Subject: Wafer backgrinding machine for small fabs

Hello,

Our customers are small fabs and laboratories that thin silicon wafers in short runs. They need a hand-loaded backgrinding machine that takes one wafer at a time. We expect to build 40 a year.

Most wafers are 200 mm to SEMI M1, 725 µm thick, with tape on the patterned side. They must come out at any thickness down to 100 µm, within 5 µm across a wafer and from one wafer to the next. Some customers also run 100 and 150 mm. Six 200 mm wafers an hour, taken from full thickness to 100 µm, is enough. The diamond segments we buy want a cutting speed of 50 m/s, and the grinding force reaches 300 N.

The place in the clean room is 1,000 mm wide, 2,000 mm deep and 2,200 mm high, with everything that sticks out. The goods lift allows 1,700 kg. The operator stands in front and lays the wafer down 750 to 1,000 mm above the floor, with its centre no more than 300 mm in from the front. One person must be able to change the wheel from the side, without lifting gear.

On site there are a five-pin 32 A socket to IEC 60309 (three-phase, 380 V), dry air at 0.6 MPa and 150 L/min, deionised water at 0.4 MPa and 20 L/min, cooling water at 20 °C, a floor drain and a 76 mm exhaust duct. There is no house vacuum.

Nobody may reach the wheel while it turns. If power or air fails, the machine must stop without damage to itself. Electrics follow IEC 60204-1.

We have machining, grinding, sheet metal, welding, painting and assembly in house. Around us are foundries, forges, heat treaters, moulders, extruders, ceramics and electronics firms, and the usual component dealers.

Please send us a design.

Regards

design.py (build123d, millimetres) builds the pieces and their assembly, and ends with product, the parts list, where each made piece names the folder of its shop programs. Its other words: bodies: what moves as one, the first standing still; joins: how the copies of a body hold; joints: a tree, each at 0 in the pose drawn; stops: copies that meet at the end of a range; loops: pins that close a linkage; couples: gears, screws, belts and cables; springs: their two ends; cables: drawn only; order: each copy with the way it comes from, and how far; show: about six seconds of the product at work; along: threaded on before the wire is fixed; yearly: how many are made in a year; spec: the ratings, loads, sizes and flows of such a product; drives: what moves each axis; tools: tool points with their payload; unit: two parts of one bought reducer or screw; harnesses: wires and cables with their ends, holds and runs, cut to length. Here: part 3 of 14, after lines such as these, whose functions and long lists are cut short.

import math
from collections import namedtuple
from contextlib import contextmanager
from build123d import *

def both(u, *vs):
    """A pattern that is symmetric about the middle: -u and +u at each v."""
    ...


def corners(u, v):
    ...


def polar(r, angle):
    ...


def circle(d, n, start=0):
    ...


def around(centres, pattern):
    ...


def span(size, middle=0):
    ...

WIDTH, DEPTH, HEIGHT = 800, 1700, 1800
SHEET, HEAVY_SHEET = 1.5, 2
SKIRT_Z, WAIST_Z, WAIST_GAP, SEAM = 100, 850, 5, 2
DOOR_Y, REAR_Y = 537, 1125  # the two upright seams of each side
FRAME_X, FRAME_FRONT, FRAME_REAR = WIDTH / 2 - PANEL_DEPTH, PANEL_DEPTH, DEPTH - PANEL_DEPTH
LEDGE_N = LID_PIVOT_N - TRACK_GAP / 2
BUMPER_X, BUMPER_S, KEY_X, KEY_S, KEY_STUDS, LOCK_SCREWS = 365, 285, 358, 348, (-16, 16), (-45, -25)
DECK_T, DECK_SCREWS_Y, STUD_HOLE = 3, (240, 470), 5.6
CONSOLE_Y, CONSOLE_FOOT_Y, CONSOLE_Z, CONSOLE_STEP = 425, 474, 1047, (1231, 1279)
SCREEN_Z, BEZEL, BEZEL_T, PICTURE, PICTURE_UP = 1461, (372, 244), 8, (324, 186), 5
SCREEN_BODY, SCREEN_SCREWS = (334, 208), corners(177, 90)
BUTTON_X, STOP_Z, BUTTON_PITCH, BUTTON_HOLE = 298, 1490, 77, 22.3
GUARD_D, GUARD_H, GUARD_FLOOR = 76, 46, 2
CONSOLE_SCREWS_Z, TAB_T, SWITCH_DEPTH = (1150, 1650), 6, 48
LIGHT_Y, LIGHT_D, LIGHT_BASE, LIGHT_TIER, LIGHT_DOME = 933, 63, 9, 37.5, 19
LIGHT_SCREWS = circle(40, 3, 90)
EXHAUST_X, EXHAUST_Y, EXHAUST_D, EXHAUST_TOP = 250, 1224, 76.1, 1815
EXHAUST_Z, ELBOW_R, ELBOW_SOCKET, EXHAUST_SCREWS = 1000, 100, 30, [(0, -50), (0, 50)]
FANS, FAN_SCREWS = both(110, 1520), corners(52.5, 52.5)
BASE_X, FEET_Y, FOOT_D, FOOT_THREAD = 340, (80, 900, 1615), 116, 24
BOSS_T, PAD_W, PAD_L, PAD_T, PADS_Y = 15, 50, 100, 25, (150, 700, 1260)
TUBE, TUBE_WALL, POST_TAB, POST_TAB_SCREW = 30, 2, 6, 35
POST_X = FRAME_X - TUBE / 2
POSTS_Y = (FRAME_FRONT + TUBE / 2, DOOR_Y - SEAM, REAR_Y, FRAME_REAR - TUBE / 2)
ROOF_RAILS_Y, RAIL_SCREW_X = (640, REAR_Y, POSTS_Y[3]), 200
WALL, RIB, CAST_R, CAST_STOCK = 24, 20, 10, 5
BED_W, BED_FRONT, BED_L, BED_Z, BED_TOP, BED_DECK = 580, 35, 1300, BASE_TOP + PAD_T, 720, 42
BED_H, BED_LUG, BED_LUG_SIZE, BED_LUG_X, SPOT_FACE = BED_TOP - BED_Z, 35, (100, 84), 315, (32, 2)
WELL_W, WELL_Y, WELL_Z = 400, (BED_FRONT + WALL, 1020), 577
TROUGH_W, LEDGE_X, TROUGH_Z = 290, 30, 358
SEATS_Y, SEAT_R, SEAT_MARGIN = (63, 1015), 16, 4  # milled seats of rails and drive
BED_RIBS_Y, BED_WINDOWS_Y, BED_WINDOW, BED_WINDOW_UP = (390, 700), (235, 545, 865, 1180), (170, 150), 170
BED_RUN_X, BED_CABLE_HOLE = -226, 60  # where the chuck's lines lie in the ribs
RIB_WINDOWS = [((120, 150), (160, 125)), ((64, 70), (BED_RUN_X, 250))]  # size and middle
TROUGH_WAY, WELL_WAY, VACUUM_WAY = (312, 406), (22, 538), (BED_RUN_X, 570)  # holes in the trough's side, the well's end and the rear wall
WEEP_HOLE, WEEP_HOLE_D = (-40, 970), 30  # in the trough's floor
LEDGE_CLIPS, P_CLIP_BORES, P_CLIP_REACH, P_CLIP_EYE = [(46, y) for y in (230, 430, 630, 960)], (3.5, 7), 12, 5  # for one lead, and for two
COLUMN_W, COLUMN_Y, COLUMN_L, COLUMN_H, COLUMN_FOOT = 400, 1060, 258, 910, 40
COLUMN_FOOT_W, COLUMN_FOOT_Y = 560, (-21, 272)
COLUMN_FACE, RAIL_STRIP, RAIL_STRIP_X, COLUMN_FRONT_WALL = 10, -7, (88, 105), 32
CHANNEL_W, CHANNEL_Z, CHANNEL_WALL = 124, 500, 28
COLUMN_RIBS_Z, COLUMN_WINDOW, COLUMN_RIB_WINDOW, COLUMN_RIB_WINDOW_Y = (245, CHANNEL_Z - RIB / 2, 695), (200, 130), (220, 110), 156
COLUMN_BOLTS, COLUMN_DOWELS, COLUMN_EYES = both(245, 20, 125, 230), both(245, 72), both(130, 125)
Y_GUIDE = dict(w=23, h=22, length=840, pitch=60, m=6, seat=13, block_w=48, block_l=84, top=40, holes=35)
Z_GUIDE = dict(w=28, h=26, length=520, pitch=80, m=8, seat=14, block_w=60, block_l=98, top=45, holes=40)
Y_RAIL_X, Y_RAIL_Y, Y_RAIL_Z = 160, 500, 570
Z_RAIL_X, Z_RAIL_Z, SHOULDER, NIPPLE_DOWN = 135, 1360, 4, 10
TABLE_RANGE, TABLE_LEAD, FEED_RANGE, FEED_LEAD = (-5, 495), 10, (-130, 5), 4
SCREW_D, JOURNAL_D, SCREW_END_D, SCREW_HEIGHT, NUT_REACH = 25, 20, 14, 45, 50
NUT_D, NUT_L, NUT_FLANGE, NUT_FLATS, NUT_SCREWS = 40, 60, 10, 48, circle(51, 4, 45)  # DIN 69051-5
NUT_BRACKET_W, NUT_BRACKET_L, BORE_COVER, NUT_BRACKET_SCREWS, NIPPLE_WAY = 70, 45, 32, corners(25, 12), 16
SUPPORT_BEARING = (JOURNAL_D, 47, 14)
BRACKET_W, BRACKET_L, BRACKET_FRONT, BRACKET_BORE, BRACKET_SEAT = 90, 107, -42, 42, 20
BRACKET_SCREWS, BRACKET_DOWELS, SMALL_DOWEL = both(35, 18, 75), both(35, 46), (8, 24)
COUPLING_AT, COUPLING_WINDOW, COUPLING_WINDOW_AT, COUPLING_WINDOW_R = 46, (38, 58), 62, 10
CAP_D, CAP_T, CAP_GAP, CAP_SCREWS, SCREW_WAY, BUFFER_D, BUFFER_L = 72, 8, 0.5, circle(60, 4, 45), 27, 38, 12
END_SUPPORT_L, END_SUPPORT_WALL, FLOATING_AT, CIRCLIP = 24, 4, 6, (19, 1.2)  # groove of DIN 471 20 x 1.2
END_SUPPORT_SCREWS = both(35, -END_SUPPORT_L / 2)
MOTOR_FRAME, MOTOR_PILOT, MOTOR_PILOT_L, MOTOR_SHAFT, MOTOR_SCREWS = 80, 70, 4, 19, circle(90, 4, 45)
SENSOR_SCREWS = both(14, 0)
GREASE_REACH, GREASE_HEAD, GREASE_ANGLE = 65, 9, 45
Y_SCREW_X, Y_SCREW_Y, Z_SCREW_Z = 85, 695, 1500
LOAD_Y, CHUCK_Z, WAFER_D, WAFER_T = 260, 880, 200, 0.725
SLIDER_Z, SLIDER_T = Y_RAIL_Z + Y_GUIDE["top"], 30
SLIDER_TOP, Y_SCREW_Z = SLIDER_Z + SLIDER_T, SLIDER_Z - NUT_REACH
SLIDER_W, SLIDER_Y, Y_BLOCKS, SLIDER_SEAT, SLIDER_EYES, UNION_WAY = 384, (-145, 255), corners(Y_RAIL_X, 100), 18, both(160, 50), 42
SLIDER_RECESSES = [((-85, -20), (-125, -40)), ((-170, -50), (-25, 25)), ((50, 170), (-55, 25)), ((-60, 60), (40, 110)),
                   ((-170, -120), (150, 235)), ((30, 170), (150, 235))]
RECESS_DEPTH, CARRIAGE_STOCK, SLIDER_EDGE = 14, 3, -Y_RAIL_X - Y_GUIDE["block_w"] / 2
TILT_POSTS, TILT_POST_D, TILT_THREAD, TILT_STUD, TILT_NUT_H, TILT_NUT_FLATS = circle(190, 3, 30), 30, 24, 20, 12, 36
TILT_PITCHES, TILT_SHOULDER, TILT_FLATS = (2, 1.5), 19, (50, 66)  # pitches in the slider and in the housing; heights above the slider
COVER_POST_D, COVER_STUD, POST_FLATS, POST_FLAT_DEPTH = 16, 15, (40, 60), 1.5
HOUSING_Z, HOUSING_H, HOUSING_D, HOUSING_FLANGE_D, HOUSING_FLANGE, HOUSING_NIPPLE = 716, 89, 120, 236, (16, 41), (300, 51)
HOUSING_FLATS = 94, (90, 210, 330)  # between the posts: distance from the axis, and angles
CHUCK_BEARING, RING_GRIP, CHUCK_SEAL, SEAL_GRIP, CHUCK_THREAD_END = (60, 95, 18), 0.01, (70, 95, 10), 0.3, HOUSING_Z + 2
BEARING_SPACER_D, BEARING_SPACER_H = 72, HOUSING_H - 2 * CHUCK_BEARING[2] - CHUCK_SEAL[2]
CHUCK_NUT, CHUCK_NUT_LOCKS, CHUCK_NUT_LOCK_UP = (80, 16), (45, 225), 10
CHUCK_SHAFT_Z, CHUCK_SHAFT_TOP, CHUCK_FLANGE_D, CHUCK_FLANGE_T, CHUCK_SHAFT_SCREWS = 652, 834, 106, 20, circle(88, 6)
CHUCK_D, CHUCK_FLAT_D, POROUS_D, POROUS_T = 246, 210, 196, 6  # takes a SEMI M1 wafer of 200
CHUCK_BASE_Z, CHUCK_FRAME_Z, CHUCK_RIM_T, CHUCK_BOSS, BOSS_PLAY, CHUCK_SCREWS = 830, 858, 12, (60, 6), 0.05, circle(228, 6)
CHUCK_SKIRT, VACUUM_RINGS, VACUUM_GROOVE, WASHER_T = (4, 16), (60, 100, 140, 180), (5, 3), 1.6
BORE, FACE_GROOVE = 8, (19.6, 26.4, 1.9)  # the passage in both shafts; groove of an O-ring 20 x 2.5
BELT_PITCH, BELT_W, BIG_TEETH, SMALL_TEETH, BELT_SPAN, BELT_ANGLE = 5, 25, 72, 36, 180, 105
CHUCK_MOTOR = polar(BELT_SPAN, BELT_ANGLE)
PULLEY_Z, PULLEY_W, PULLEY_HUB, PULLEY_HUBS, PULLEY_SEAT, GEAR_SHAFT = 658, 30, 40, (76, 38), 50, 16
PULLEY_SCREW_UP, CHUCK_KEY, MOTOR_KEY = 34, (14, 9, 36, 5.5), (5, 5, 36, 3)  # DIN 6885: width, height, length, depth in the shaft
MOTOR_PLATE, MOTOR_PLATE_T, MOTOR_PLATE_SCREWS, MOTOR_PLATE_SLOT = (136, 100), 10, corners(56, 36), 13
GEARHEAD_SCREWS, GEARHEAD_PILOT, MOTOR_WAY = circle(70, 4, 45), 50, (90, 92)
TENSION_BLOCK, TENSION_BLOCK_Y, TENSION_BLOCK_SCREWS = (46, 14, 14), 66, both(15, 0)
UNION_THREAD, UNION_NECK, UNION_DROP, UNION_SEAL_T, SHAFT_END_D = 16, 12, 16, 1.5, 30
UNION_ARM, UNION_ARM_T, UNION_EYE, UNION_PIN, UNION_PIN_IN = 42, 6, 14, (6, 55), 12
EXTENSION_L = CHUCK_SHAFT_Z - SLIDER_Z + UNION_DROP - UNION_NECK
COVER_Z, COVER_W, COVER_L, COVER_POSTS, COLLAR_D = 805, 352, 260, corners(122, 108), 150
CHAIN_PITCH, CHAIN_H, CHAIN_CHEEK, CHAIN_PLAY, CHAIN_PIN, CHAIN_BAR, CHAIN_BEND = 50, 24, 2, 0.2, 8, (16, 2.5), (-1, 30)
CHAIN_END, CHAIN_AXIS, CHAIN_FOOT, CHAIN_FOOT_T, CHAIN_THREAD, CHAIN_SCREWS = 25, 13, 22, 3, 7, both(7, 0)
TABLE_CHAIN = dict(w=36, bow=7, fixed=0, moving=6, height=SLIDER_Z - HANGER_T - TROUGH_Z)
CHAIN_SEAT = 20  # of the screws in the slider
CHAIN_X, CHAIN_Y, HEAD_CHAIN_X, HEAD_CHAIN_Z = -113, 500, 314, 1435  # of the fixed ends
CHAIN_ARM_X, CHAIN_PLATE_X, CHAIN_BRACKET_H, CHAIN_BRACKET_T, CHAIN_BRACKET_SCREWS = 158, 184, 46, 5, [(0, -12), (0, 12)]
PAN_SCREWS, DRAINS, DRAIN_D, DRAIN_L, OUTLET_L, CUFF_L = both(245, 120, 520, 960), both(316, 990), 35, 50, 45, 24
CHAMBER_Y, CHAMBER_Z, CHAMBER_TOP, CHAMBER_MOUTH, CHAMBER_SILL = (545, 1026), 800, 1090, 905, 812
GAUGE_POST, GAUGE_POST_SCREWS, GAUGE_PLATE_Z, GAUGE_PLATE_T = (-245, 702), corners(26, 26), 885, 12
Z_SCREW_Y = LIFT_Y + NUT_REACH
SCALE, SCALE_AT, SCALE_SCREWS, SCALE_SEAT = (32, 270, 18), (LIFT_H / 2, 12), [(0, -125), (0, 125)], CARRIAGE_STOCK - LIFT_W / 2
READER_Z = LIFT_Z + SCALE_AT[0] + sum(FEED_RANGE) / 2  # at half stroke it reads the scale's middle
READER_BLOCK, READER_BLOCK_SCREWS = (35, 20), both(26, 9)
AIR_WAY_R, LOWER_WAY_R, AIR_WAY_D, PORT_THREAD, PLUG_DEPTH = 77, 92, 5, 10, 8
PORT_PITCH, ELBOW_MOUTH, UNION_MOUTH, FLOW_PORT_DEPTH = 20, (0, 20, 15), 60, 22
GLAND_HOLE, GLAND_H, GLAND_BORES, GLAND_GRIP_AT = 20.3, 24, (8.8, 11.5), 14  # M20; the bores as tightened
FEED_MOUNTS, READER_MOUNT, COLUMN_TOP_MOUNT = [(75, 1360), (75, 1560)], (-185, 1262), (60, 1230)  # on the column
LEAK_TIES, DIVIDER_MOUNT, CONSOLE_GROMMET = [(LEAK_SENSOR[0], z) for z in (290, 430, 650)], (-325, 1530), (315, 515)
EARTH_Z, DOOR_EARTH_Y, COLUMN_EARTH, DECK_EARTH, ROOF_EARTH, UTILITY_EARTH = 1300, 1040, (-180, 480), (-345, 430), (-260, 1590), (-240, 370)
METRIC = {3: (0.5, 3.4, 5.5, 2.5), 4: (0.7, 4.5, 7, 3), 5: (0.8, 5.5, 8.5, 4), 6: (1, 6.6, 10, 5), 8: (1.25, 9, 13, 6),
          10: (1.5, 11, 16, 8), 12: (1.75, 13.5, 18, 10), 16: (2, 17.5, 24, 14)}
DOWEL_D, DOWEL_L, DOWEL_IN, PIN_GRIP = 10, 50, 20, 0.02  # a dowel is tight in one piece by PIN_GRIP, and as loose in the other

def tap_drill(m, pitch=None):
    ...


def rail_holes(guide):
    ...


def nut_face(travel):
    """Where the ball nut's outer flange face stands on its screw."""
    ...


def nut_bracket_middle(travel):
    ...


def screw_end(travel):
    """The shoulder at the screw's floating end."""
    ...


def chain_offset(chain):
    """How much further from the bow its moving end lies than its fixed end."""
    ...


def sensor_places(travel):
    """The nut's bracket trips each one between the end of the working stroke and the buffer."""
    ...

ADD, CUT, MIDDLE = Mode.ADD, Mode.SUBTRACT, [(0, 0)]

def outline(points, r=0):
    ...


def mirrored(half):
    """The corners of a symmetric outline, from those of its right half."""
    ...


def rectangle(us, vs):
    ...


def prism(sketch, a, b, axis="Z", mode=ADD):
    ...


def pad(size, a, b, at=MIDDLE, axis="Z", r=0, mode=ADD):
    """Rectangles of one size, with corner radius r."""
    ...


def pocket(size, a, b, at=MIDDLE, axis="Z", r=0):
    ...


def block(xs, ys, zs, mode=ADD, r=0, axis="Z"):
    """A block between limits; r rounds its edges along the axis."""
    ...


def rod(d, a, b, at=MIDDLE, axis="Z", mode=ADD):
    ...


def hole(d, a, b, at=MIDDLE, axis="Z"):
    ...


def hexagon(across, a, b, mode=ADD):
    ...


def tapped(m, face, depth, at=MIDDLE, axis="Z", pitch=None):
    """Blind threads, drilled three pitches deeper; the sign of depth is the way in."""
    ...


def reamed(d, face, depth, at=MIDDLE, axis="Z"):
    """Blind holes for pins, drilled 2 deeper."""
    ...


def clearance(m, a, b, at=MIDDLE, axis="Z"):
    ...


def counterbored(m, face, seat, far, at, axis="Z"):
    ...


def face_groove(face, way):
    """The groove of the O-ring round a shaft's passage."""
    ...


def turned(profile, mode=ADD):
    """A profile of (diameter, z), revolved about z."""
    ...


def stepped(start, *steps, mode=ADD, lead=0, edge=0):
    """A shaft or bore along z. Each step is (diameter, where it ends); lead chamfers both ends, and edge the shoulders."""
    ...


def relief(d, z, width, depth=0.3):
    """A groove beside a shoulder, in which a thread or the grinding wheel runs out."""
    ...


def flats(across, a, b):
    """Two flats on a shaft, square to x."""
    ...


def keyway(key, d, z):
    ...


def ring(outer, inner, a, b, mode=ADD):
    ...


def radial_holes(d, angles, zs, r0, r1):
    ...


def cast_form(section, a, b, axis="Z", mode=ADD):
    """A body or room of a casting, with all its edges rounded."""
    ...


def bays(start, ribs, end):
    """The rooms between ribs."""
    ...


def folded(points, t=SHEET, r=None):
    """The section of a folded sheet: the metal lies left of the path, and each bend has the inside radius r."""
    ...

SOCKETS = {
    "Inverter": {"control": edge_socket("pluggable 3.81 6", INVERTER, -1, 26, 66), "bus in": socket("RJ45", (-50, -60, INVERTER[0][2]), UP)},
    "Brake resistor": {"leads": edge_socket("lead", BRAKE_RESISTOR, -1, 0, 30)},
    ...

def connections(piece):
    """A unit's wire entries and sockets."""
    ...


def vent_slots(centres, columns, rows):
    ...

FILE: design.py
def piano_hinge_half(side):
    length, knuckles = 700, 14
    prism(outline([(side * SEAM / 2, 0), (side * SEAM / 2, 14), (side * 0.2, 14), (side * 0.2, 0)]), *span(length), "X")
    rod(5, *span(length), axis="X")
    for k in range(side > 0, knuckles, 2):
        start = length * (k / knuckles - 0.5)
        hole(5.6, start - 0.1, start + length / knuckles + 0.1, axis="X")
    return length


def make_lid_hinge_rear():
    with BuildPart() as part:
        rod(2.5, *span(piano_hinge_half(1)), axis="X")
    return part.part


def make_lid_hinge_front():
    with BuildPart() as part:
        hole(2.6, *span(piano_hinge_half(-1)), axis="X")
    return part.part


def make_lid_bumper():
    with BuildPart() as part:
        rod(12, 0, -LEDGE_N - SHEET)
        stepped(0, (STUD_HOLE, 1.2), (4, 12), mode=CUT)
    return part.part


def make_lock_key():
    with BuildPart() as part:
        pad((14, 44), 0, 2, r=2)
        pad((3, 14), 2, 47)
        pocket((8, 6), *span(3), [(0, 41)], "X")
        hole(STUD_HOLE, 0, 2, [(0, s) for s in KEY_STUDS])
    return part.part


def make_lid_lock():
    with BuildPart() as part:
        block(span(34), (-15, 105), (-32, 0), r=3)
        block(span(34), (-54, 0), (-4, 0), r=3)
        pocket((5, 22), -16, 0)
        hole(STUD_HOLE, -4, 0, [(0, s) for s in LOCK_SCREWS])
        connections("Lid lock")
    return part.part


def console_profile(foot_end):
    """From the top's rear edge round the front; origin under the upper face, level with the foot."""
    points = [(DOOR_Y, HEIGHT), (CONSOLE_Y, HEIGHT), (CONSOLE_Y, CONSOLE_STEP[1]), (CONSOLE_FOOT_Y, CONSOLE_STEP[0]),
              (CONSOLE_FOOT_Y, CONSOLE_Z), (foot_end, CONSOLE_Z)]
    return around([(-CONSOLE_Y, -CONSOLE_Z)], points)


def make_console():
    screen = [(0, SCREEN_Z - CONSOLE_Z)]
    with BuildPart() as part:
        prism(folded(console_profile(CHAMBER_Y[0] - 2 * HEAVY_SHEET)), *span(WIDTH - 2 * SHEET), "X")
        pocket((4 * TUBE, 2 * TUBE), 0, SHEET, both(WIDTH / 2, POSTS_Y[1] + TUBE / 2 - SEAM - CONSOLE_Y))  # round the posts
        pocket([size + 2 for size in SCREEN_BODY], 0, SHEET, screen, "Y")
        clearance(4, 0, SHEET, around(screen, SCREEN_SCREWS), "Y")
        hole(BUTTON_HOLE, 0, SHEET, [(BUTTON_X, STOP_Z - k * BUTTON_PITCH - CONSOLE_Z) for k in range(3)], "Y")
        hole(GLAND_HOLE, 0, SHEET, around([(0, -CONSOLE_Y)], [CONSOLE_GROMMET]))  # for the lid lock's lead
    return part.part


def make_console_cheek():
    points = console_profile(DOOR_Y)
    with BuildPart() as part:
        with BuildSketch(Plane.YZ) as side:
            Polygon(*points, align=None)
            for corner, r in zip(points[1:5], (2 * SHEET, 2 * SHEET, SHEET, 2 * SHEET)):
                fillet(side.vertices().sort_by_distance(corner)[0], r)
        extrude(amount=SHEET / 2, both=True)
    return part.part


def make_console_tab():
    with BuildPart() as part:
        block((-12, WIDTH / 2 - SHEET - POST_X), span(30), span(TAB_T))
        hole(6, *span(TAB_T))
    return part.part


def make_touchscreen():
    with BuildPart() as part:
        pad(BEZEL, 0, BEZEL_T, r=4)
        chamfer(part.edges().group_by(Axis.Z)[-1], 1.5)
        pocket(PICTURE, BEZEL_T - 1, BEZEL_T, [(0, PICTURE_UP)])
        pad(SCREEN_BODY, -42, 0, r=3)
        hole(4, 0, 6, SCREEN_SCREWS)
        connections("Touchscreen")
    return part.part


def make_stop_guard():
    with BuildPart() as part:
        turned([(BUTTON_HOLE, 0), (GUARD_D, 0), (GUARD_D - 4, GUARD_H), (GUARD_D - 12, GUARD_H), (GUARD_D - 14, GUARD_FLOOR), (BUTTON_HOLE, GUARD_FLOOR)])
        pocket((40, GUARD_H), *span(2 * GUARD_D), [(0, GUARD_H - 7)], "X", r=8)
    return part.part


def switch_case(bezel_h, piece):
    """A 22 mm panel unit (IEC 60947-5-1) with its contacts; origin under the bezel."""
    with BuildPart() as part:
        stepped(-SWITCH_DEPTH, (20, -16), (22, 0), (30, bezel_h), lead=1)
        hole(14.1, -12, bezel_h)
        hole(17.1, -12, -6)
        connections(piece)
    return part.part


def switch_stem(top):
    stepped(-8, (17, -6), (14, top))


def make_stop_case():
    return switch_case(18, "Stop case")


def make_stop_button():
    with BuildPart() as part:
        switch_stem(23)
        turned([(0, 23), (36, 23), (40, 26), (40, 34), (34, 38), (18, 40), (0, 40.5)])
    return part.part


def make_start_case():
    with BuildPart() as part:
        add(switch_case(7, "Start case"))
        hole(24.4, 1, 7)
    return part.part


def make_start_button():
    with BuildPart() as part:
        switch_stem(4)
        turned([(0, 4), (24, 4), (24, 8), (14, 9.5), (0, 10)])
    return part.part


def make_selector_case():
    return switch_case(14, "Selector case")


def make_selector_knob():
    with BuildPart() as part:
        switch_stem(14.1)
        rod(23, 14.1, 18)
        pad((7, 23), 18, 31, r=2)
    return part.part


def make_roof():
    """Origin: middle of the front edge."""
    front = [(0, -DOOR_Y - 1)]
    with BuildPart() as part:
        block(span(2 * FRAME_X - 1), (0, FRAME_REAR - DOOR_Y - 1.5), (0, SHEET))
        light, exhaust, fans = (around(front, at) for at in ([(0, LIGHT_Y)], [(EXHAUST_X, EXHAUST_Y)], FANS))
        clearance(5, 0, SHEET, around(front, both(RAIL_SCREW_X, *ROOF_RAILS_Y)) + around(exhaust, EXHAUST_SCREWS))
        clearance(4, 0, SHEET, around(light, LIGHT_SCREWS) + around(fans, FAN_SCREWS))
        hole(16, 0, SHEET, light)
        hole(EXHAUST_D + 1, 0, SHEET, exhaust)
        vent_slots(fans, 2, 9)
    return part.part


def make_light_base():
    with BuildPart() as part:
        rod(LIGHT_D, 0, LIGHT_BASE)
        hole(4, 0, LIGHT_BASE, LIGHT_SCREWS)
        connections("Light base")
    return part.part


def make_green_light():
    with BuildPart() as part:
        stepped(0, (LIGHT_D, LIGHT_TIER), lead=0.5)
    return part.part


def make_yellow_light():
    return make_green_light()


def make_red_light():
    with BuildPart() as part:
        with BuildSketch(Plane.XZ):
            with Locations((0, LIGHT_TIER)):
                Ellipse(LIGHT_D / 2, LIGHT_DOME)
            Rectangle(LIGHT_D, LIGHT_TIER, align=(Align.CENTER, Align.MIN))
            split(bisect_by=Plane.YZ)
        revolve(axis=Axis.Z)
    return part.part


# ---------------------------------------------------------------- Bed, column and guides
def on_bed(places):
    return around([(0, -BED_FRONT)], places)


def along_bed(ys):
    return [y - BED_FRONT for y in ys]


def drive_holes(origin, travel):
    """Where a feed drive is fastened: its screws, its dowels and the screws of its two sensors."""
    supports = BRACKET_SCREWS + around([(0, screw_end(travel))], END_SUPPORT_SCREWS)
    return [around(origin, at) for at in (supports, BRACKET_DOWELS, around(sensor_places(travel), SENSOR_SCREWS))]

def bed_seats():
    """Limits and floor of what is milled in the well. The left rail is the master, and lies against its seat's edge."""
    ys, seat = along_bed(SEATS_Y), Y_RAIL_Z - BED_Z
    rails = Y_RAIL_X + Y_GUIDE["w"] / 2
    return [(span(2 * (Y_RAIL_X + SEAT_MARGIN) + Y_GUIDE["block_w"] - 2), ys, seat + SHOULDER),
            ((-rails, rails + SEAT_MARGIN), ys, seat),
            ((0, Y_SCREW_X + (BRACKET_W + SEAT_MARGIN) / 2), ys, Y_SCREW_Z - SCREW_HEIGHT - BED_Z)]


def bed_casting():
    """A ribbed box, open below, with a well for the table, a ledge for its drive and a trough for the chuck's motor."""
    floor, trough, ledge = WELL_Z - BED_Z, TROUGH_Z - BED_Z, bed_seats()[2][2] + CAST_STOCK
    (front, rear), inside, below = along_bed(WELL_Y), BED_W / 2 - WALL, -2 * WALL

    def well(wall, top):
        wide, narrow = WELL_W / 2 + wall, TROUGH_W / 2 + wall
        under = wall and wall + CAST_STOCK
        return [(-wide, top), (-wide, floor - under), (-narrow, floor - under), (-narrow, trough - wall), (LEDGE_X + wall, trough - wall),
                (LEDGE_X + wall, ledge - under - wall / 4), (narrow, ledge - under - wall / 4), (narrow, floor - under), (wide, floor - under), (wide, top)]

    with BuildPart() as part:
        block(span(BED_W), (0, BED_L), (-CAST_STOCK, BED_H + CAST_STOCK), r=2 * CAST_R)
        pad(BED_LUG_SIZE, -CAST_STOCK, BED_LUG + SPOT_FACE[1], on_bed(both(BED_LUG_X, *PADS_Y)), r=2 * CAST_R)
        fillet([edge for edge in part.edges(Select.NEW) if edge.center().Z > 0], CAST_R)
        cast_form(well(0, BED_H + 2 * WALL), front, rear, "Y", CUT)
        for ys in bays(front, along_bed(BED_RIBS_Y), rear):
            cast_form([(inside, BED_H - WALL), *well(WALL, BED_H - WALL)[::-1], (-inside, BED_H - WALL), (-inside, below), (inside, below)], *ys, "Y", CUT)
        cast_form(rectangle(span(2 * inside), (below, BED_H - BED_DECK)), rear + WALL, BED_L - WALL, "Y", CUT)
        for size, middle in RIB_WINDOWS:
            pocket(size, front + WALL, rear + 2 * WALL, [middle], "Y", r=3 * CAST_R)
        for side in (-1, 1):  # core windows, which also take the lifting bars
            pocket(BED_WINDOW, side * inside, side * BED_W / 2, [(y, BED_WINDOW_UP) for y in along_bed(BED_WINDOWS_Y)], "X", r=4 * CAST_R)
        hole(BED_CABLE_HOLE, -TROUGH_W / 2 - WALL, -TROUGH_W / 2, around([(-BED_FRONT, -BED_Z)], [TROUGH_WAY]), "X")
        hole(WEEP_HOLE_D, trough - WALL, trough, on_bed([WEEP_HOLE]))
        for way, y in ((WELL_WAY, rear), (VACUUM_WAY, BED_L - WALL)):
            hole(BED_CABLE_HOLE, y - CAST_R, y + WALL, around([(0, -BED_Z)], [way]), "Y")
    return part.part


def make_bed():
    """Origin: middle of the lower front edge."""
    _, seat, ledge = [floor for *_, floor in bed_seats()]
    supports, dowels, sensors = drive_holes(on_bed([(Y_SCREW_X, Y_SCREW_Y)]), TABLE_RANGE)
    lugs, column = on_bed(both(BASE_X, *PADS_Y)), on_bed([(0, COLUMN_Y)])
    with BuildPart() as part:
        add(bed_casting())
        block(span(WIDTH), (-WALL, DEPTH), (0, BED_H), Mode.INTERSECT)
        for xs, ys, floor in bed_seats():
            block(xs, ys, (floor, BED_H), CUT, r=SEAT_R)
        clearance(16, 0, BED_LUG, lugs)
        hole(SPOT_FACE[0], BED_LUG, BED_LUG + SPOT_FACE[1], lugs)
        tapped(6, seat, -14, around(on_bed(both(Y_RAIL_X, Y_RAIL_Y)), rail_holes(Y_GUIDE)))
        tapped(8, ledge, -17, supports)
        hole(SMALL_DOWEL[0] - PIN_GRIP, ledge, ledge - SMALL_DOWEL[1] / 2 - 2, dowels)
        tapped(4, ledge, -9, sensors + on_bed(LEDGE_CLIPS))
        tapped(5, TROUGH_Z - BED_Z, -10, on_bed(around([(CHAIN_X, CHAIN_Y)], CHAIN_SCREWS)))
        tapped(6, BED_H, -14, on_bed(PAN_SCREWS + around([GAUGE_POST], GAUGE_POST_SCREWS)))
        tapped(16, BED_H, -30, around(column, COLUMN_BOLTS))
        hole(DOWEL_D - PIN_GRIP, BED_H, BED_H - DOWEL_IN - 2, around(column, COLUMN_DOWELS))
    return part.part


def column_seats():
    """Limits and floor of what is milled on the front. The left rail is the master, and lies against its seat's edge."""
    zs = Z_RAIL_Z - BED_TOP - Z_GUIDE["length"] / 2 - 2 * SEAT_R, COLUMN_H + 2 * SEAT_R
    rails = Z_RAIL_X + Z_GUIDE["w"] / 2
    return [(span(COLUMN_W + 2 * SEAT_R), zs, -SHOULDER), ((-rails, rails + SEAT_MARGIN), zs, 0),
            (span(BRACKET_W + SEAT_MARGIN), (CHANNEL_Z + SEAT_R, zs[1]), Z_SCREW_Y + SCREW_HEIGHT - COLUMN_Y)]


def column_casting():
    """A box on a flange, with three diaphragms, two strips for the rails and a channel for the feed screw."""
    channel, inside, rear = column_seats()[2][2], COLUMN_W / 2 - WALL, COLUMN_L - WALL
    plan = mirrored([(RAIL_STRIP_X[0], COLUMN_FACE), (RAIL_STRIP_X[1], RAIL_STRIP), (COLUMN_W / 2, RAIL_STRIP), (COLUMN_W / 2, COLUMN_L)])
    room = [(inside, COLUMN_FRONT_WALL), (inside, rear)]
    round_channel = [(CHANNEL_W / 2 + WALL, channel + CHANNEL_WALL), (CHANNEL_W / 2 + WALL, COLUMN_FRONT_WALL)]
    with BuildPart() as part:
        cast_form(plan, 0, COLUMN_H)
        block(span(COLUMN_FOOT_W), COLUMN_FOOT_Y, (-CAST_STOCK, COLUMN_FOOT + SPOT_FACE[1]), r=2 * CAST_R)
        fillet(part.edges(Select.NEW), CAST_R)
        cast_form(rectangle(span(CHANNEL_W), (-2 * WALL, channel - CAST_STOCK)), CHANNEL_Z, COLUMN_H + WALL, mode=CUT)
        for low, high in bays(-WALL, COLUMN_RIBS_Z, COLUMN_H - WALL):
            cast_form(mirrored(round_channel + room if high > CHANNEL_Z else room), low, high, mode=CUT)
            pocket(COLUMN_WINDOW, rear, COLUMN_L, [(0, high - WALL - COLUMN_WINDOW[1] / 2)], "Y", r=4 * CAST_R)
        pocket(COLUMN_RIB_WINDOW, 0, COLUMN_RIBS_Z[-1] + RIB, [(0, COLUMN_RIB_WINDOW_Y)], r=4 * CAST_R)
    return part.part


def make_column():
    """Origin: under the middle of the rails' seat."""
    channel = column_seats()[2][2]
    supports, dowels, sensors = drive_holes([(0, Z_SCREW_Z - BED_TOP)], FEED_RANGE)
    with BuildPart() as part:
        add(column_casting())
        split(bisect_by=Plane.XY)
        for xs, zs, floor in column_seats():
            block(xs, (-WALL, floor), zs, CUT, r=SEAT_R, axis="Y")
        tapped(8, 0, 18, around(both(Z_RAIL_X, Z_RAIL_Z - BED_TOP), rail_holes(Z_GUIDE)), "Y")
        tapped(8, channel, 17, supports, "Y")
        hole(SMALL_DOWEL[0] - PIN_GRIP, channel, channel + SMALL_DOWEL[1] / 2 + 2, dowels, "Y")
        tapped(4, channel, 9, sensors, "Y")
        tapped(4, -SHOULDER, 9, [COLUMN_EARTH, *around([(0, -BED_TOP)], [READER_MOUNT])], "Y")
        tapped(4, COLUMN_FACE, 9, around([(0, -BED_TOP)], FEED_MOUNTS), "Y")
        tapped(4, COLUMN_H, -9, around([(0, -COLUMN_Y)], [COLUMN_TOP_MOUNT]))
        tapped(5, -SHOULDER, 13, [(SCALE_SEAT - out, READER_Z - BED_TOP + up) for up, out in READER_BLOCK_SCREWS], "Y")
        tapped(6, -SHOULDER, 14, around(both(CHAIN_PLATE_X, HEAD_CHAIN_Z - BED_TOP), CHAIN_BRACKET_SCREWS), "Y")
        clearance(16, 0, COLUMN_FOOT, COLUMN_BOLTS)
        hole(SPOT_FACE[0], COLUMN_FOOT, COLUMN_FOOT + SPOT_FACE[1], COLUMN_BOLTS)
        hole(DOWEL_D + PIN_GRIP, 0, COLUMN_FOOT + SPOT_FACE[1], COLUMN_DOWELS)
        hole(16, COLUMN_H - WALL, COLUMN_H, COLUMN_EYES)  # for eye bolts
    return part.part


def rail_section(guide, play=0):
    x, h = guide["w"] / 2 + play, guide["h"]
    half = [(x, 0), (x, h - 15 + play), (x - 3, h - 12 + play), (x - 3, h - 8 - play), (x, h - 5 - play), (x, h + play)]
    return outline(mirrored(half))


def guide_rail(guide):
    with BuildPart() as part:
        prism(rail_section(guide), *span(guide["length"]), "Y")
        counterbored(guide["m"], guide["h"], guide["seat"], 0, rail_holes(guide))
    return part.part


def guide_block(guide):
    """With its end caps and wipers; origin on the rail's seat."""
    with BuildPart() as part:
        pad((guide["block_w"], guide["block_l"] - 26), 6, guide["top"])
        pad((guide["block_w"] - 2, guide["block_l"]), 6, guide["top"] - 2)
        prism(rail_section(guide, 0.04), *span(guide["block_l"]), "Y", CUT)
        hole(guide["m"], guide["top"] - 11, guide["top"], block_holes(guide))
        hole(6, guide["block_l"] / 2 - 7, guide["block_l"] / 2, [(0, guide["top"] - NIPPLE_DOWN)], "Y")
    return part.part


def block_holes(guide):
    return corners(guide["holes"] / 2, guide["holes"] / 2)


def make_table_rail():
    return guide_rail(Y_GUIDE)


def make_table_block():
    return guide_block(Y_GUIDE)


def make_feed_rail():
    return guide_rail(Z_GUIDE)


def make_feed_block():
    return guide_block(Z_GUIDE)


# ---------------------------------------------------------------- Feed drives
# Both axes have the same supports: the screw lies on z and the casting's face at y = SCREW_HEIGHT.
def make_drive_bracket():
    _, outer, width = SUPPORT_BEARING
    with BuildPart() as part:
        block(span(BRACKET_W), (BRACKET_FRONT, SCREW_HEIGHT), (0, BRACKET_L))
        stepped(0, (outer, 2 * width), (BRACKET_BORE, BRACKET_L - MOTOR_PILOT_L), (MOTOR_PILOT, BRACKET_L), mode=CUT, lead=0.5)
        pocket(COUPLING_WINDOW, BRACKET_FRONT, 0, [(0, COUPLING_WINDOW_AT)], "Y", COUPLING_WINDOW_R)  # for the coupling's clamp screws
        counterbored(8, BRACKET_FRONT, BRACKET_SEAT, SCREW_HEIGHT, BRACKET_SCREWS, "Y")
        reamed(SMALL_DOWEL[0] + PIN_GRIP, SCREW_HEIGHT, -SMALL_DOWEL[1] / 2 - 1, BRACKET_DOWELS, "Y")
        tapped(5, 0, 10, CAP_SCREWS)
        tapped(6, BRACKET_L, -12, MOTOR_SCREWS)
    return part.part


def make_bearing_cap():
    """Its boss clamps the outer rings before the flange meets the bracket, and is relieved over the inner ones."""
    with BuildPart() as part:
        stepped(0, (CAP_D, CAP_T - CAP_GAP), lead=0.5)
        rod(SUPPORT_BEARING[1] - 0.4, 0, CAP_T)
        stepped(0, (SCREW_WAY, CAP_T - 1), (BUFFER_D, CAP_T), mode=CUT)
        clearance(5, 0, CAP_T, CAP_SCREWS)
    return part.part


def make_end_support():
    """Its bearing floats in the bore as the screw warms."""
    with BuildPart() as part:
        block(span(BRACKET_W), (-BORE_COVER, SCREW_HEIGHT), (-END_SUPPORT_L, 0))
        stepped(-END_SUPPORT_L, (SUPPORT_BEARING[1], -END_SUPPORT_WALL), (SCREW_WAY, 0), mode=CUT, lead=0.5)
        counterbored(8, -BORE_COVER, BRACKET_SEAT, SCREW_HEIGHT, END_SUPPORT_SCREWS, "Y")
    return part.part


def make_nut_bracket():
    with BuildPart() as part:
        block(span(NUT_BRACKET_W), (-NUT_REACH, BORE_COVER), span(NUT_BRACKET_L))
        stepped(-NUT_BRACKET_L / 2, (NUT_D, NUT_BRACKET_L / 2), mode=CUT, lead=0.5)
        tapped(6, NUT_BRACKET_L / 2, -12, NUT_SCREWS)
        tapped(8, -NUT_REACH, 16, NUT_BRACKET_SCREWS, "Y")
    return part.part


def ball_screw(travel):
    shoulder, width, seat = screw_end(travel) - FLOATING_AT, SUPPORT_BEARING[2], JOURNAL_D + RING_GRIP
    with BuildPart() as part:
        stepped(screw_end(travel) - END_SUPPORT_L, (JOURNAL_D, shoulder - width), (seat, shoulder), (SCREW_D, 0), (seat, 2 * width), (JOURNAL_D, 2 * width + 13),
                (SCREW_END_D, COUPLING_AT + 20), lead=0.5)
        ring(JOURNAL_D, CIRCLIP[0], shoulder - width, shoulder - width - CIRCLIP[1] - 0.1, CUT)
    return part.part


def make_circlip():
    bore, t = CIRCLIP
    with BuildPart() as part:
        rod(bore + 4.4, 0, t, [(0, -0.4)])
        pad((9, 5), 0, t, [(0, bore / 2 + 1.5)], r=1.5)
        hole(bore, 0, t)
        hole(2, 0, t, both(2.5, bore / 2 + 2))
        pocket((1.2, bore), 0, t, [(0, bore / 2)])
    return part.part


def make_grease_nipple():
    with BuildPart() as part:
        turned([(0, -5), (6, -5), (6, 3), (4.5, 4), (4.5, 6), (6.5, 7), (6.5, 8), (4.5, 10), (0, 10)])
        hexagon(7, 0, 3)
    return part.part


def make_grease_extension():
    """It brings the feed nut's nipple out through the lift plate, and turns it up toward the right door."""
    with BuildPart() as part:
        stepped(-5, (6, 0), (8, GREASE_REACH))
        block(span(10), (-5, GREASE_HEAD), span(12, GREASE_REACH))
        hole(3, -5, GREASE_REACH)
        hole(6, 0, GREASE_HEAD, [(0, GREASE_REACH)], "Y")
    return part.part


def make_table_screw():
    return ball_screw(TABLE_RANGE)


def make_feed_screw():
    return ball_screw(FEED_RANGE)


def make_table_nut():
    with BuildPart() as part:
        stepped(-NUT_L, (NUT_D - 0.04, -NUT_FLANGE), (62, 0))
        pocket((62, 20), -NUT_FLANGE, 0, [(0, y) for y in span(NUT_FLATS + 20)])
        hole(6, -NUT_FLATS / 2, 7 - NUT_FLATS / 2, [(0, -NUT_FLANGE / 2)], "Y")
        hole(SCREW_D + 0.1, -NUT_L, 0)
        clearance(6, -NUT_FLANGE, 0, NUT_SCREWS)
    return part.part


def make_feed_nut():
    return make_table_nut()


def make_buffer():
    with BuildPart() as part:
        ring(BUFFER_D, SCREW_WAY, 0, BUFFER_L)
    return part.part


def make_coupling():
    with BuildPart() as part:
        stepped(0, (39, 18), (34, 28), (39, 46))
        stepped(0, (SCREW_END_D, 23), (MOTOR_SHAFT, 46), mode=CUT)
    return part.part


def servo_case(length, piece):
    """Flange on z = 0, body toward +z."""
    with BuildPart() as part:
        pad((MOTOR_FRAME, MOTOR_FRAME), 0, length - 25, r=5)
        pocket((18, 18), 10, length, corners(MOTOR_FRAME / 2 - 6, MOTOR_FRAME / 2 - 6), r=5)
        rod(68, length - 25, length)
        rod(MOTOR_PILOT - 0.04, -3, 0)
        hole(MOTOR_SHAFT + 0.1, -3, 60)
        hole(40.1, 14.9, 60)
        clearance(6, 0, 10, MOTOR_SCREWS)
        for _, at, out, _ in SOCKETS[piece].values():
            if out.Z:  # an angled socket stands on a foot
                block((at.X - 10, 10 - MOTOR_FRAME / 2), span(22, at.Y), (at.Z - 24, at.Z), r=4)
        connections(piece)
    return part.part


def make_table_motor_case():
    return servo_case(115, "Table motor case")


def make_feed_motor_case():
    return servo_case(158, "Feed motor case")


def make_table_motor_shaft():
    with BuildPart() as part:
        stepped(-35, (MOTOR_SHAFT, 15), (40, 59.9), lead=0.5)
    return part.part


def make_feed_motor_shaft():
    return make_table_motor_shaft()


def make_limit_sensor():
    with BuildPart() as part:
        pad((40, 12), 0, 4, r=2)
        pad((16, 12), 4, 11)
        clearance(4, 0, 4, SENSOR_SCREWS)
    return part.part


# ---------------------------------------------------------------- Table and chuck
def slider_nut_screws():
    return around([(Y_SCREW_X, Y_SCREW_Y + nut_bracket_middle(TABLE_RANGE) - LOAD_Y)], NUT_BRACKET_SCREWS)


def slider_chain_screws():
    return around([(CHAIN_X, CHAIN_Y - chain_offset(TABLE_CHAIN) - LOAD_Y)], CHAIN_SCREWS)


def slider_nipple_way():
    return [(Y_SCREW_X, Y_SCREW_Y + nut_face(TABLE_RANGE) - NUT_FLANGE / 2 - LOAD_Y)]


def tension_block_screws():
    return around(around([CHUCK_MOTOR], [(0, TENSION_BLOCK_Y)]), TENSION_BLOCK_SCREWS)


def carriage_casting(xs, ys, t, recesses):
    """A plate with recesses between its ribs and pads, on the side of the blocks."""
    block(xs, ys, (-SHOULDER - CARRIAGE_STOCK, t + CARRIAGE_STOCK), r=CAST_R)
    for limits in recesses:
        cast_form(rectangle(*limits), -t, RECESS_DEPTH, mode=CUT)


def carriage_faces(t, edge):
    """Both faces are milled; the master rail's blocks lie against the edge that is left standing."""
    prism(outline([(-WIDTH, -SHOULDER), (edge, -SHOULDER), (edge, 0), (WIDTH, 0), (WIDTH, t), (-WIDTH, t)]), *span(DEPTH), "Y", Mode.INTERSECT)


def slider_casting():
    with BuildPart() as part:
        carriage_casting(span(SLIDER_W), SLIDER_Y, SLIDER_T, SLIDER_RECESSES)
        pocket(MOTOR_WAY, -SLIDER_T, 2 * SLIDER_T, [CHUCK_MOTOR], r=CAST_R)
    return part.part


def make_slider():
    """Origin: the chuck's axis, on the underside."""
    with BuildPart() as part:
        add(slider_casting())
        carriage_faces(SLIDER_T, SLIDER_EDGE)
        hole(UNION_WAY, 0, SLIDER_T)
        hole(NIPPLE_WAY, 0, SLIDER_T, slider_nipple_way())
        counterbored(6, SLIDER_T, SLIDER_SEAT, 0, around(Y_BLOCKS, block_holes(Y_GUIDE)))
        counterbored(8, SLIDER_T, SLIDER_SEAT, 0, slider_nut_screws())
        counterbored(5, SLIDER_T, CHAIN_SEAT, 0, slider_chain_screws())
        hole(TILT_THREAD, 0, SLIDER_T, TILT_POSTS)
        hole(10, 0, SLIDER_T, SLIDER_EYES)  # for eye bolts
        tapped(8, SLIDER_T, -COVER_STUD - 2, COVER_POSTS)
        tapped(6, SLIDER_T, -16, around([CHUCK_MOTOR], MOTOR_PLATE_SCREWS))
        tapped(5, SLIDER_T, -13, tension_block_screws())
        hole(UNION_PIN[0] - PIN_GRIP / 2, 0, SLIDER_T, [(0, -UNION_ARM)])  # grey iron bears no more grip on so thin a pin
    return part.part


def tilt_thread():
    """The upper thread. For fitting, the post is first screwed up into the flange by the length of its lower stud."""
    flange = [HOUSING_Z - SLIDER_TOP + z for z in HOUSING_FLANGE]
    return flange[0] - TILT_STUD, flange[1] + TILT_NUT_H + 4


def make_tilt_post():
    """A differential screw, run in anti-seize paste and locked by two nuts: a turn lifts the flange 0.5, and a degree tilts the
    wafer's edge by a micron. The three hold the chuck sideways with about 100 N a micron, so that it sways at well over twice the spindle's top speed.
    With a bellows off, a spanner reaches it under the cover's edge, above the belt. Origin: level with the slider's top."""
    low, top = tilt_thread()
    with BuildPart() as part:
        stepped(-TILT_STUD, (TILT_THREAD, TILT_SHOULDER), (TILT_POST_D, low - 3), (TILT_THREAD, top), lead=1.2, edge=0.5)
        relief(TILT_THREAD, TILT_SHOULDER, -4, 1.3)
        relief(TILT_THREAD, low, -3, 1)
        flats(TILT_POST_D - 2 * POST_FLAT_DEPTH, *TILT_FLATS)
    return part.part


def make_cover_post():
    height = COVER_Z - HEAVY_SHEET - SLIDER_TOP
    with BuildPart() as part:
        stepped(-COVER_STUD, (8, 0), (COVER_POST_D, height), lead=0.8, edge=0.5)
        relief(8, 0, -3, 0.9)
        tapped(6, height, -13)
        flats(COVER_POST_D - 2 * POST_FLAT_DEPTH, *POST_FLATS)
    return part.part


def make_chuck_housing():
    (_, outer, width), (angle, z) = CHUCK_BEARING, HOUSING_NIPPLE
    with BuildPart() as part:
        stepped(0, (HOUSING_D, HOUSING_FLANGE[0]), (HOUSING_FLANGE_D, HOUSING_FLANGE[1]), (HOUSING_D, HOUSING_H), lead=1, edge=1)
        stepped(0, (outer - RING_GRIP, width), (outer - 9, HOUSING_H - width - CHUCK_SEAL[2]), (outer - RING_GRIP, HOUSING_H), mode=CUT, lead=1)
        with BuildSketch() as segments:  # a key reaches past them to the slider's screws
            with PolarLocations(HOUSING_FLATS[0], len(HOUSING_FLATS[1]), HOUSING_FLATS[1][0]):
                Rectangle(HOUSING_D, HOUSING_FLANGE_D, align=(Align.MIN, Align.CENTER))
        prism(segments.sketch, *HOUSING_FLANGE, mode=CUT)
        hole(TILT_THREAD, *HOUSING_FLANGE, TILT_POSTS)
        radial_holes(tap_drill(6), [angle], [z], 0, HOUSING_D / 2)  # grease for both bearings
        radial_holes(6, [angle], [z], HOUSING_D / 2 - PLUG_DEPTH, HOUSING_D / 2)
    return part.part


def chuck_shaft_steps():
    """Diameter and end of: tail, pulley seat, thread, lower bearing seat, waist, upper bearing seat, seal land, flange."""
    bore, _, width = CHUCK_BEARING
    shoulder = HOUSING_Z + HOUSING_H - CHUCK_SEAL[2]
    steps = [(SHAFT_END_D, PULLEY_Z), (PULLEY_SEAT - 0.02, PULLEY_Z + PULLEY_HUB), (bore, CHUCK_THREAD_END), (bore + RING_GRIP, HOUSING_Z + width + 2),
             (bore - 1, shoulder - width - 2), (bore + RING_GRIP, shoulder), (CHUCK_SEAL[0], CHUCK_SHAFT_TOP - CHUCK_FLANGE_T), (CHUCK_FLANGE_D - 0.03, CHUCK_SHAFT_TOP)]
    return [(d, z - CHUCK_SHAFT_Z) for d, z in steps]


def make_chuck_shaft():
    """Origin: its lower end, where the rotary union screws in."""
    steps = chuck_shaft_steps()
    pulley, _, thread_end, _, _, shoulder, flange, top = [z for _, z in steps]
    with BuildPart() as part:
        stepped(0, *steps, lead=0.5, edge=1.2)
        relief(CHUCK_BEARING[0], thread_end, -4, 1.5)
        relief(CHUCK_BEARING[0], shoulder, -3)
        keyway(CHUCK_KEY, PULLEY_SEAT, pulley + PULLEY_HUB / 2)
        hole(BORE, 0, top)
        tapped(UNION_THREAD, 0, 15, pitch=1.5)
        hole(8, flange, top, CHUCK_SHAFT_SCREWS)
        face_groove(top, -1)
    return part.part


def make_bearing_spacer():
    """The lock nut clamps both inner rings solid against it. It is ground to the measured length between the housing's two shoulders,
    so that the back-to-back pair keeps the light preload that is ground into its rings."""
    with BuildPart() as part:
        stepped(0, (BEARING_SPACER_D, BEARING_SPACER_H), lead=0.5)
        stepped(0, (CHUCK_BEARING[0] + 0.1, BEARING_SPACER_H), mode=CUT, lead=0.3)
    return part.part


def make_chuck_nut():
    """Two set screws lock it through brass pads on the thread. The pads are left out"""
    with BuildPart() as part:
        add(shaft_nut(CHUCK_BEARING[0], *CHUCK_NUT))
        radial_holes(6, CHUCK_NUT_LOCKS, [CHUCK_NUT_LOCK_UP], 0, CHUCK_NUT[0] / 2)
    return part.part


def parallel_key(width, height, length, _):
    with BuildPart() as part:
        with BuildSketch():
            SlotOverall(length, width, rotation=90)
        extrude(amount=height)
    return part.part


def make_chuck_seal():
    inner, outer, width = CHUCK_SEAL
    with BuildPart() as part:
        turned([(outer + SEAL_GRIP, 0), (outer + SEAL_GRIP, width), (inner + 4, width), (inner, 4), (inner, 3), (inner + 5, 3), (inner + 8, width - 2),
                (outer - 5, width - 2), (outer - 5, 0)])
    return part.part


def make_chuck_base():
    """Its skirt hangs over the cover's collar as a labyrinth."""
    top, recess = CHUCK_FRAME_Z - CHUCK_BASE_Z, CHUCK_SHAFT_TOP - CHUCK_BASE_Z
    with BuildPart() as part:
        stepped(-CHUCK_SKIRT[1], (CHUCK_D, top), lead=0.5)
        stepped(-CHUCK_SKIRT[1], (CHUCK_D - 2 * CHUCK_SKIRT[0], 0), (CHUCK_FLANGE_D, recess), mode=CUT, edge=0.5)
        hole(BORE, recess, top)
        stepped(top - CHUCK_BOSS[1], (CHUCK_BOSS[0], top), (CHUCK_D, top + 1), mode=CUT, edge=0.5)
        face_groove(top - CHUCK_BOSS[1], -1)
        counterbored(8, top, top - 9, 0, CHUCK_SHAFT_SCREWS)
        tapped(6, top, -14, CHUCK_SCREWS)
    return part.part


def make_chuck_frame():
    """Dense alumina: ring grooves and a cross spread the vacuum under the porous plate."""
    top = CHUCK_Z - CHUCK_FRAME_Z
    floor, (width, depth) = top - POROUS_T, VACUUM_GROOVE
    with BuildPart() as part:
        stepped(BOSS_PLAY - CHUCK_BOSS[1], (CHUCK_BOSS[0] - BOSS_PLAY, 0), (CHUCK_D, CHUCK_RIM_T), (CHUCK_FLAT_D, top), lead=0.5)
        stepped(-CHUCK_BOSS[1], (BORE, floor - depth), (3 * BORE, floor), (POROUS_D, top), mode=CUT)
        for d in VACUUM_RINGS:
            ring(d + width, d - width, floor - depth, floor, CUT)
        for size in ((VACUUM_RINGS[-1], width), (width, VACUUM_RINGS[-1])):
            pocket(size, floor - depth, floor)
        clearance(6, 0, CHUCK_RIM_T, CHUCK_SCREWS)
    return part.part


def make_porous_plate():
    with BuildPart() as part:
        rod(POROUS_D - 0.1, 0, POROUS_T)  # open pores of 10 to 25 microns
    return part.part


def make_wafer():
    with BuildPart() as part:
        rod(WAFER_D, 0, WAFER_T)
        prism(outline(around([(0, -WAFER_D / 2)], [(0, 1), (-2, -1), (2, -1)])), 0, WAFER_T, mode=CUT)  # SEMI M1 notch
    return part.part


def key_top(key, d):
    return d / 2 - key[3] + key[1]


def pulley_d(teeth):
    """Over the tips of an HTD 5M pulley."""
    return teeth * BELT_PITCH / math.pi - 1.14

def pulley(teeth, hub, bore, key):
    d = pulley_d(teeth)
    with BuildPart() as part:
        stepped(0, (d + 7, 2), (d, PULLEY_W - 2), (d + 7, PULLEY_W), (hub, PULLEY_HUB))
        hole(3.2, 2, PULLEY_W - 2, circle(d - 1.2, teeth))
        hole(bore, 0, PULLEY_HUB)
        block((0, key_top(key, bore) + 0.3), span(key[0]), (0, PULLEY_HUB), CUT)
        hole(6, 0, hub, [(0, PULLEY_SCREW_UP)], "X")
    return part.part


def make_chuck_pulley():
    return pulley(BIG_TEETH, PULLEY_HUBS[0], PULLEY_SEAT, CHUCK_KEY)


def make_motor_pulley():
    return pulley(SMALL_TEETH, PULLEY_HUBS[1], GEAR_SHAFT, MOTOR_KEY)


def make_belt():
    """Origin: the chuck's axis; the motor lies along +x. Its teeth are left out"""
    big, small = pulley_d(BIG_TEETH) / 2, pulley_d(SMALL_TEETH) / 2
    leave = math.degrees(math.acos((big - small) / BELT_SPAN))
    with BuildPart() as part:
        with BuildSketch():
            for back, mode in ((1.8, ADD), (0, CUT)):
                (x0, y0), (x1, y1) = polar(big + back, leave), polar(small + back, leave)
                with BuildLine():
                    ThreePointArc((x0, y0), (-big - back, 0), (x0, -y0))
                    Line((x0, -y0), (BELT_SPAN + x1, -y1))
                    ThreePointArc((BELT_SPAN + x1, -y1), (BELT_SPAN + small + back, 0), (BELT_SPAN + x1, y1))
                    Line((BELT_SPAN + x1, y1), (x0, y0))
                make_face(mode=mode)
        extrude(amount=BELT_W)
    return part.part


def make_motor_plate():
    """A screw in its rear edge draws it along its slots, and so tensions the belt."""
    with BuildPart() as part:
        with BuildSketch():
            RectangleRounded(*MOTOR_PLATE, 6)
            Circle(GEARHEAD_PILOT / 2, mode=CUT)
            with Locations(*MOTOR_PLATE_SCREWS):
                SlotOverall(MOTOR_PLATE_SLOT, METRIC[6][1], rotation=90, mode=CUT)
        extrude(amount=MOTOR_PLATE_T)
        clearance(6, 0, MOTOR_PLATE_T, GEARHEAD_SCREWS)
        tapped(5, MOTOR_PLATE[1] / 2, -17, [(0, MOTOR_PLATE_T / 2)], "Y")
    return part.part


def make_tension_block():
    w, d, h = TENSION_BLOCK
    with BuildPart() as part:
        pad((w, d), 0, h)
        clearance(5, 0, h, TENSION_BLOCK_SCREWS)
        clearance(5, *span(d), [(0, MOTOR_PLATE_T / 2)], "Y")
    return part.part


def make_chuck_motor_case():
    """Gearhead's face on z = 0, motor below."""
    with BuildPart() as part:
        stepped(-215, (68, -190), (MOTOR_FRAME - 2, 0), (GEARHEAD_PILOT - 0.04, 4))
        pad((MOTOR_FRAME, MOTOR_FRAME), -190, -70, r=10)
        stepped(-50, (40.1, -9.9), (GEAR_SHAFT + 0.1, 4), mode=CUT)
        hole(6, -12, 0, GEARHEAD_SCREWS)
        connections("Chuck motor case")
    return part.part


def make_chuck_motor_shaft():
    top = PULLEY_Z + PULLEY_W - SLIDER_TOP
    with BuildPart() as part:
        stepped(-49.9, (40, -10), (GEAR_SHAFT - 0.02, top), lead=0.5)
        keyway(MOTOR_KEY, GEAR_SHAFT, top - PULLEY_HUB / 2)
    return part.part


def make_union_case():
    """Its rotor carries it, and only its torque arm, on z = 0, keeps it from turning. Body and push-in hose port toward +z."""
    with BuildPart() as part:
        block((0, UNION_ARM + 12), span(24), (0, UNION_ARM_T), r=8)
        stepped(0, (40, 48), (18, UNION_MOUTH))
        stepped(0, (18.1, 9.9), (28.1, 30), (BORE, UNION_MOUTH), mode=CUT)
        hole(UNION_EYE, 0, UNION_ARM_T, [(UNION_ARM, 0)])
    return part.part


def make_union_bush():
    """It grips the torque pin lightly, creeps along it and gives 2 to each side, so that the union follows its shaft."""
    with BuildPart() as part:
        stepped(-1.5, (UNION_EYE + 1.5, 0), (UNION_EYE, UNION_ARM_T), (UNION_EYE + 3, UNION_ARM_T + 1.5))
        hole(UNION_PIN[0] - 0.1, -1.5, UNION_ARM_T + 1.5)
    return part.part


def make_union_rotor():
    with BuildPart() as part:
        stepped(-UNION_NECK - 12, (UNION_THREAD, -UNION_NECK), (18, 10), (28, 29.95))
        hexagon(22, -UNION_NECK, -3)
        hole(BORE, -UNION_NECK - 12, 30)
    return part.part


def make_union_extension():
    """When it is unscrewed, the belt passes between the slider and the chuck's shaft. Origin: its lower face."""
    with BuildPart() as part:
        hexagon(22, 0, EXTENSION_L)
        rod(UNION_THREAD, EXTENSION_L, EXTENSION_L + 12)
        stepped(0, (UNION_THREAD, 15), (BORE, EXTENSION_L + 12), mode=CUT)
    return part.part


def chain_headings(chain, travel=0):
    """The slope of each link, from the fixed end on. The bow rolls half as far as the moving end travels."""
    straight = chain["fixed"] + travel / 2 / CHAIN_PITCH
    return [180 * min(max((k - straight) / chain["bow"], 0), 1) for k in range(1, chain["fixed"] + chain["bow"] + chain["moving"])]


def chain_pins(chain):
    """A frame on each link's pins, and one on the moving end's; the fixed end's seat is the origin."""
    pins, at = [], Vector(0, CHAIN_END, CHAIN_AXIS)
    for heading in (*chain_headings(chain), 180):
        pins.append(Pos(at) * Rot(X=heading))
        at += Vector(0, *polar(CHAIN_PITCH, heading))
    return pins
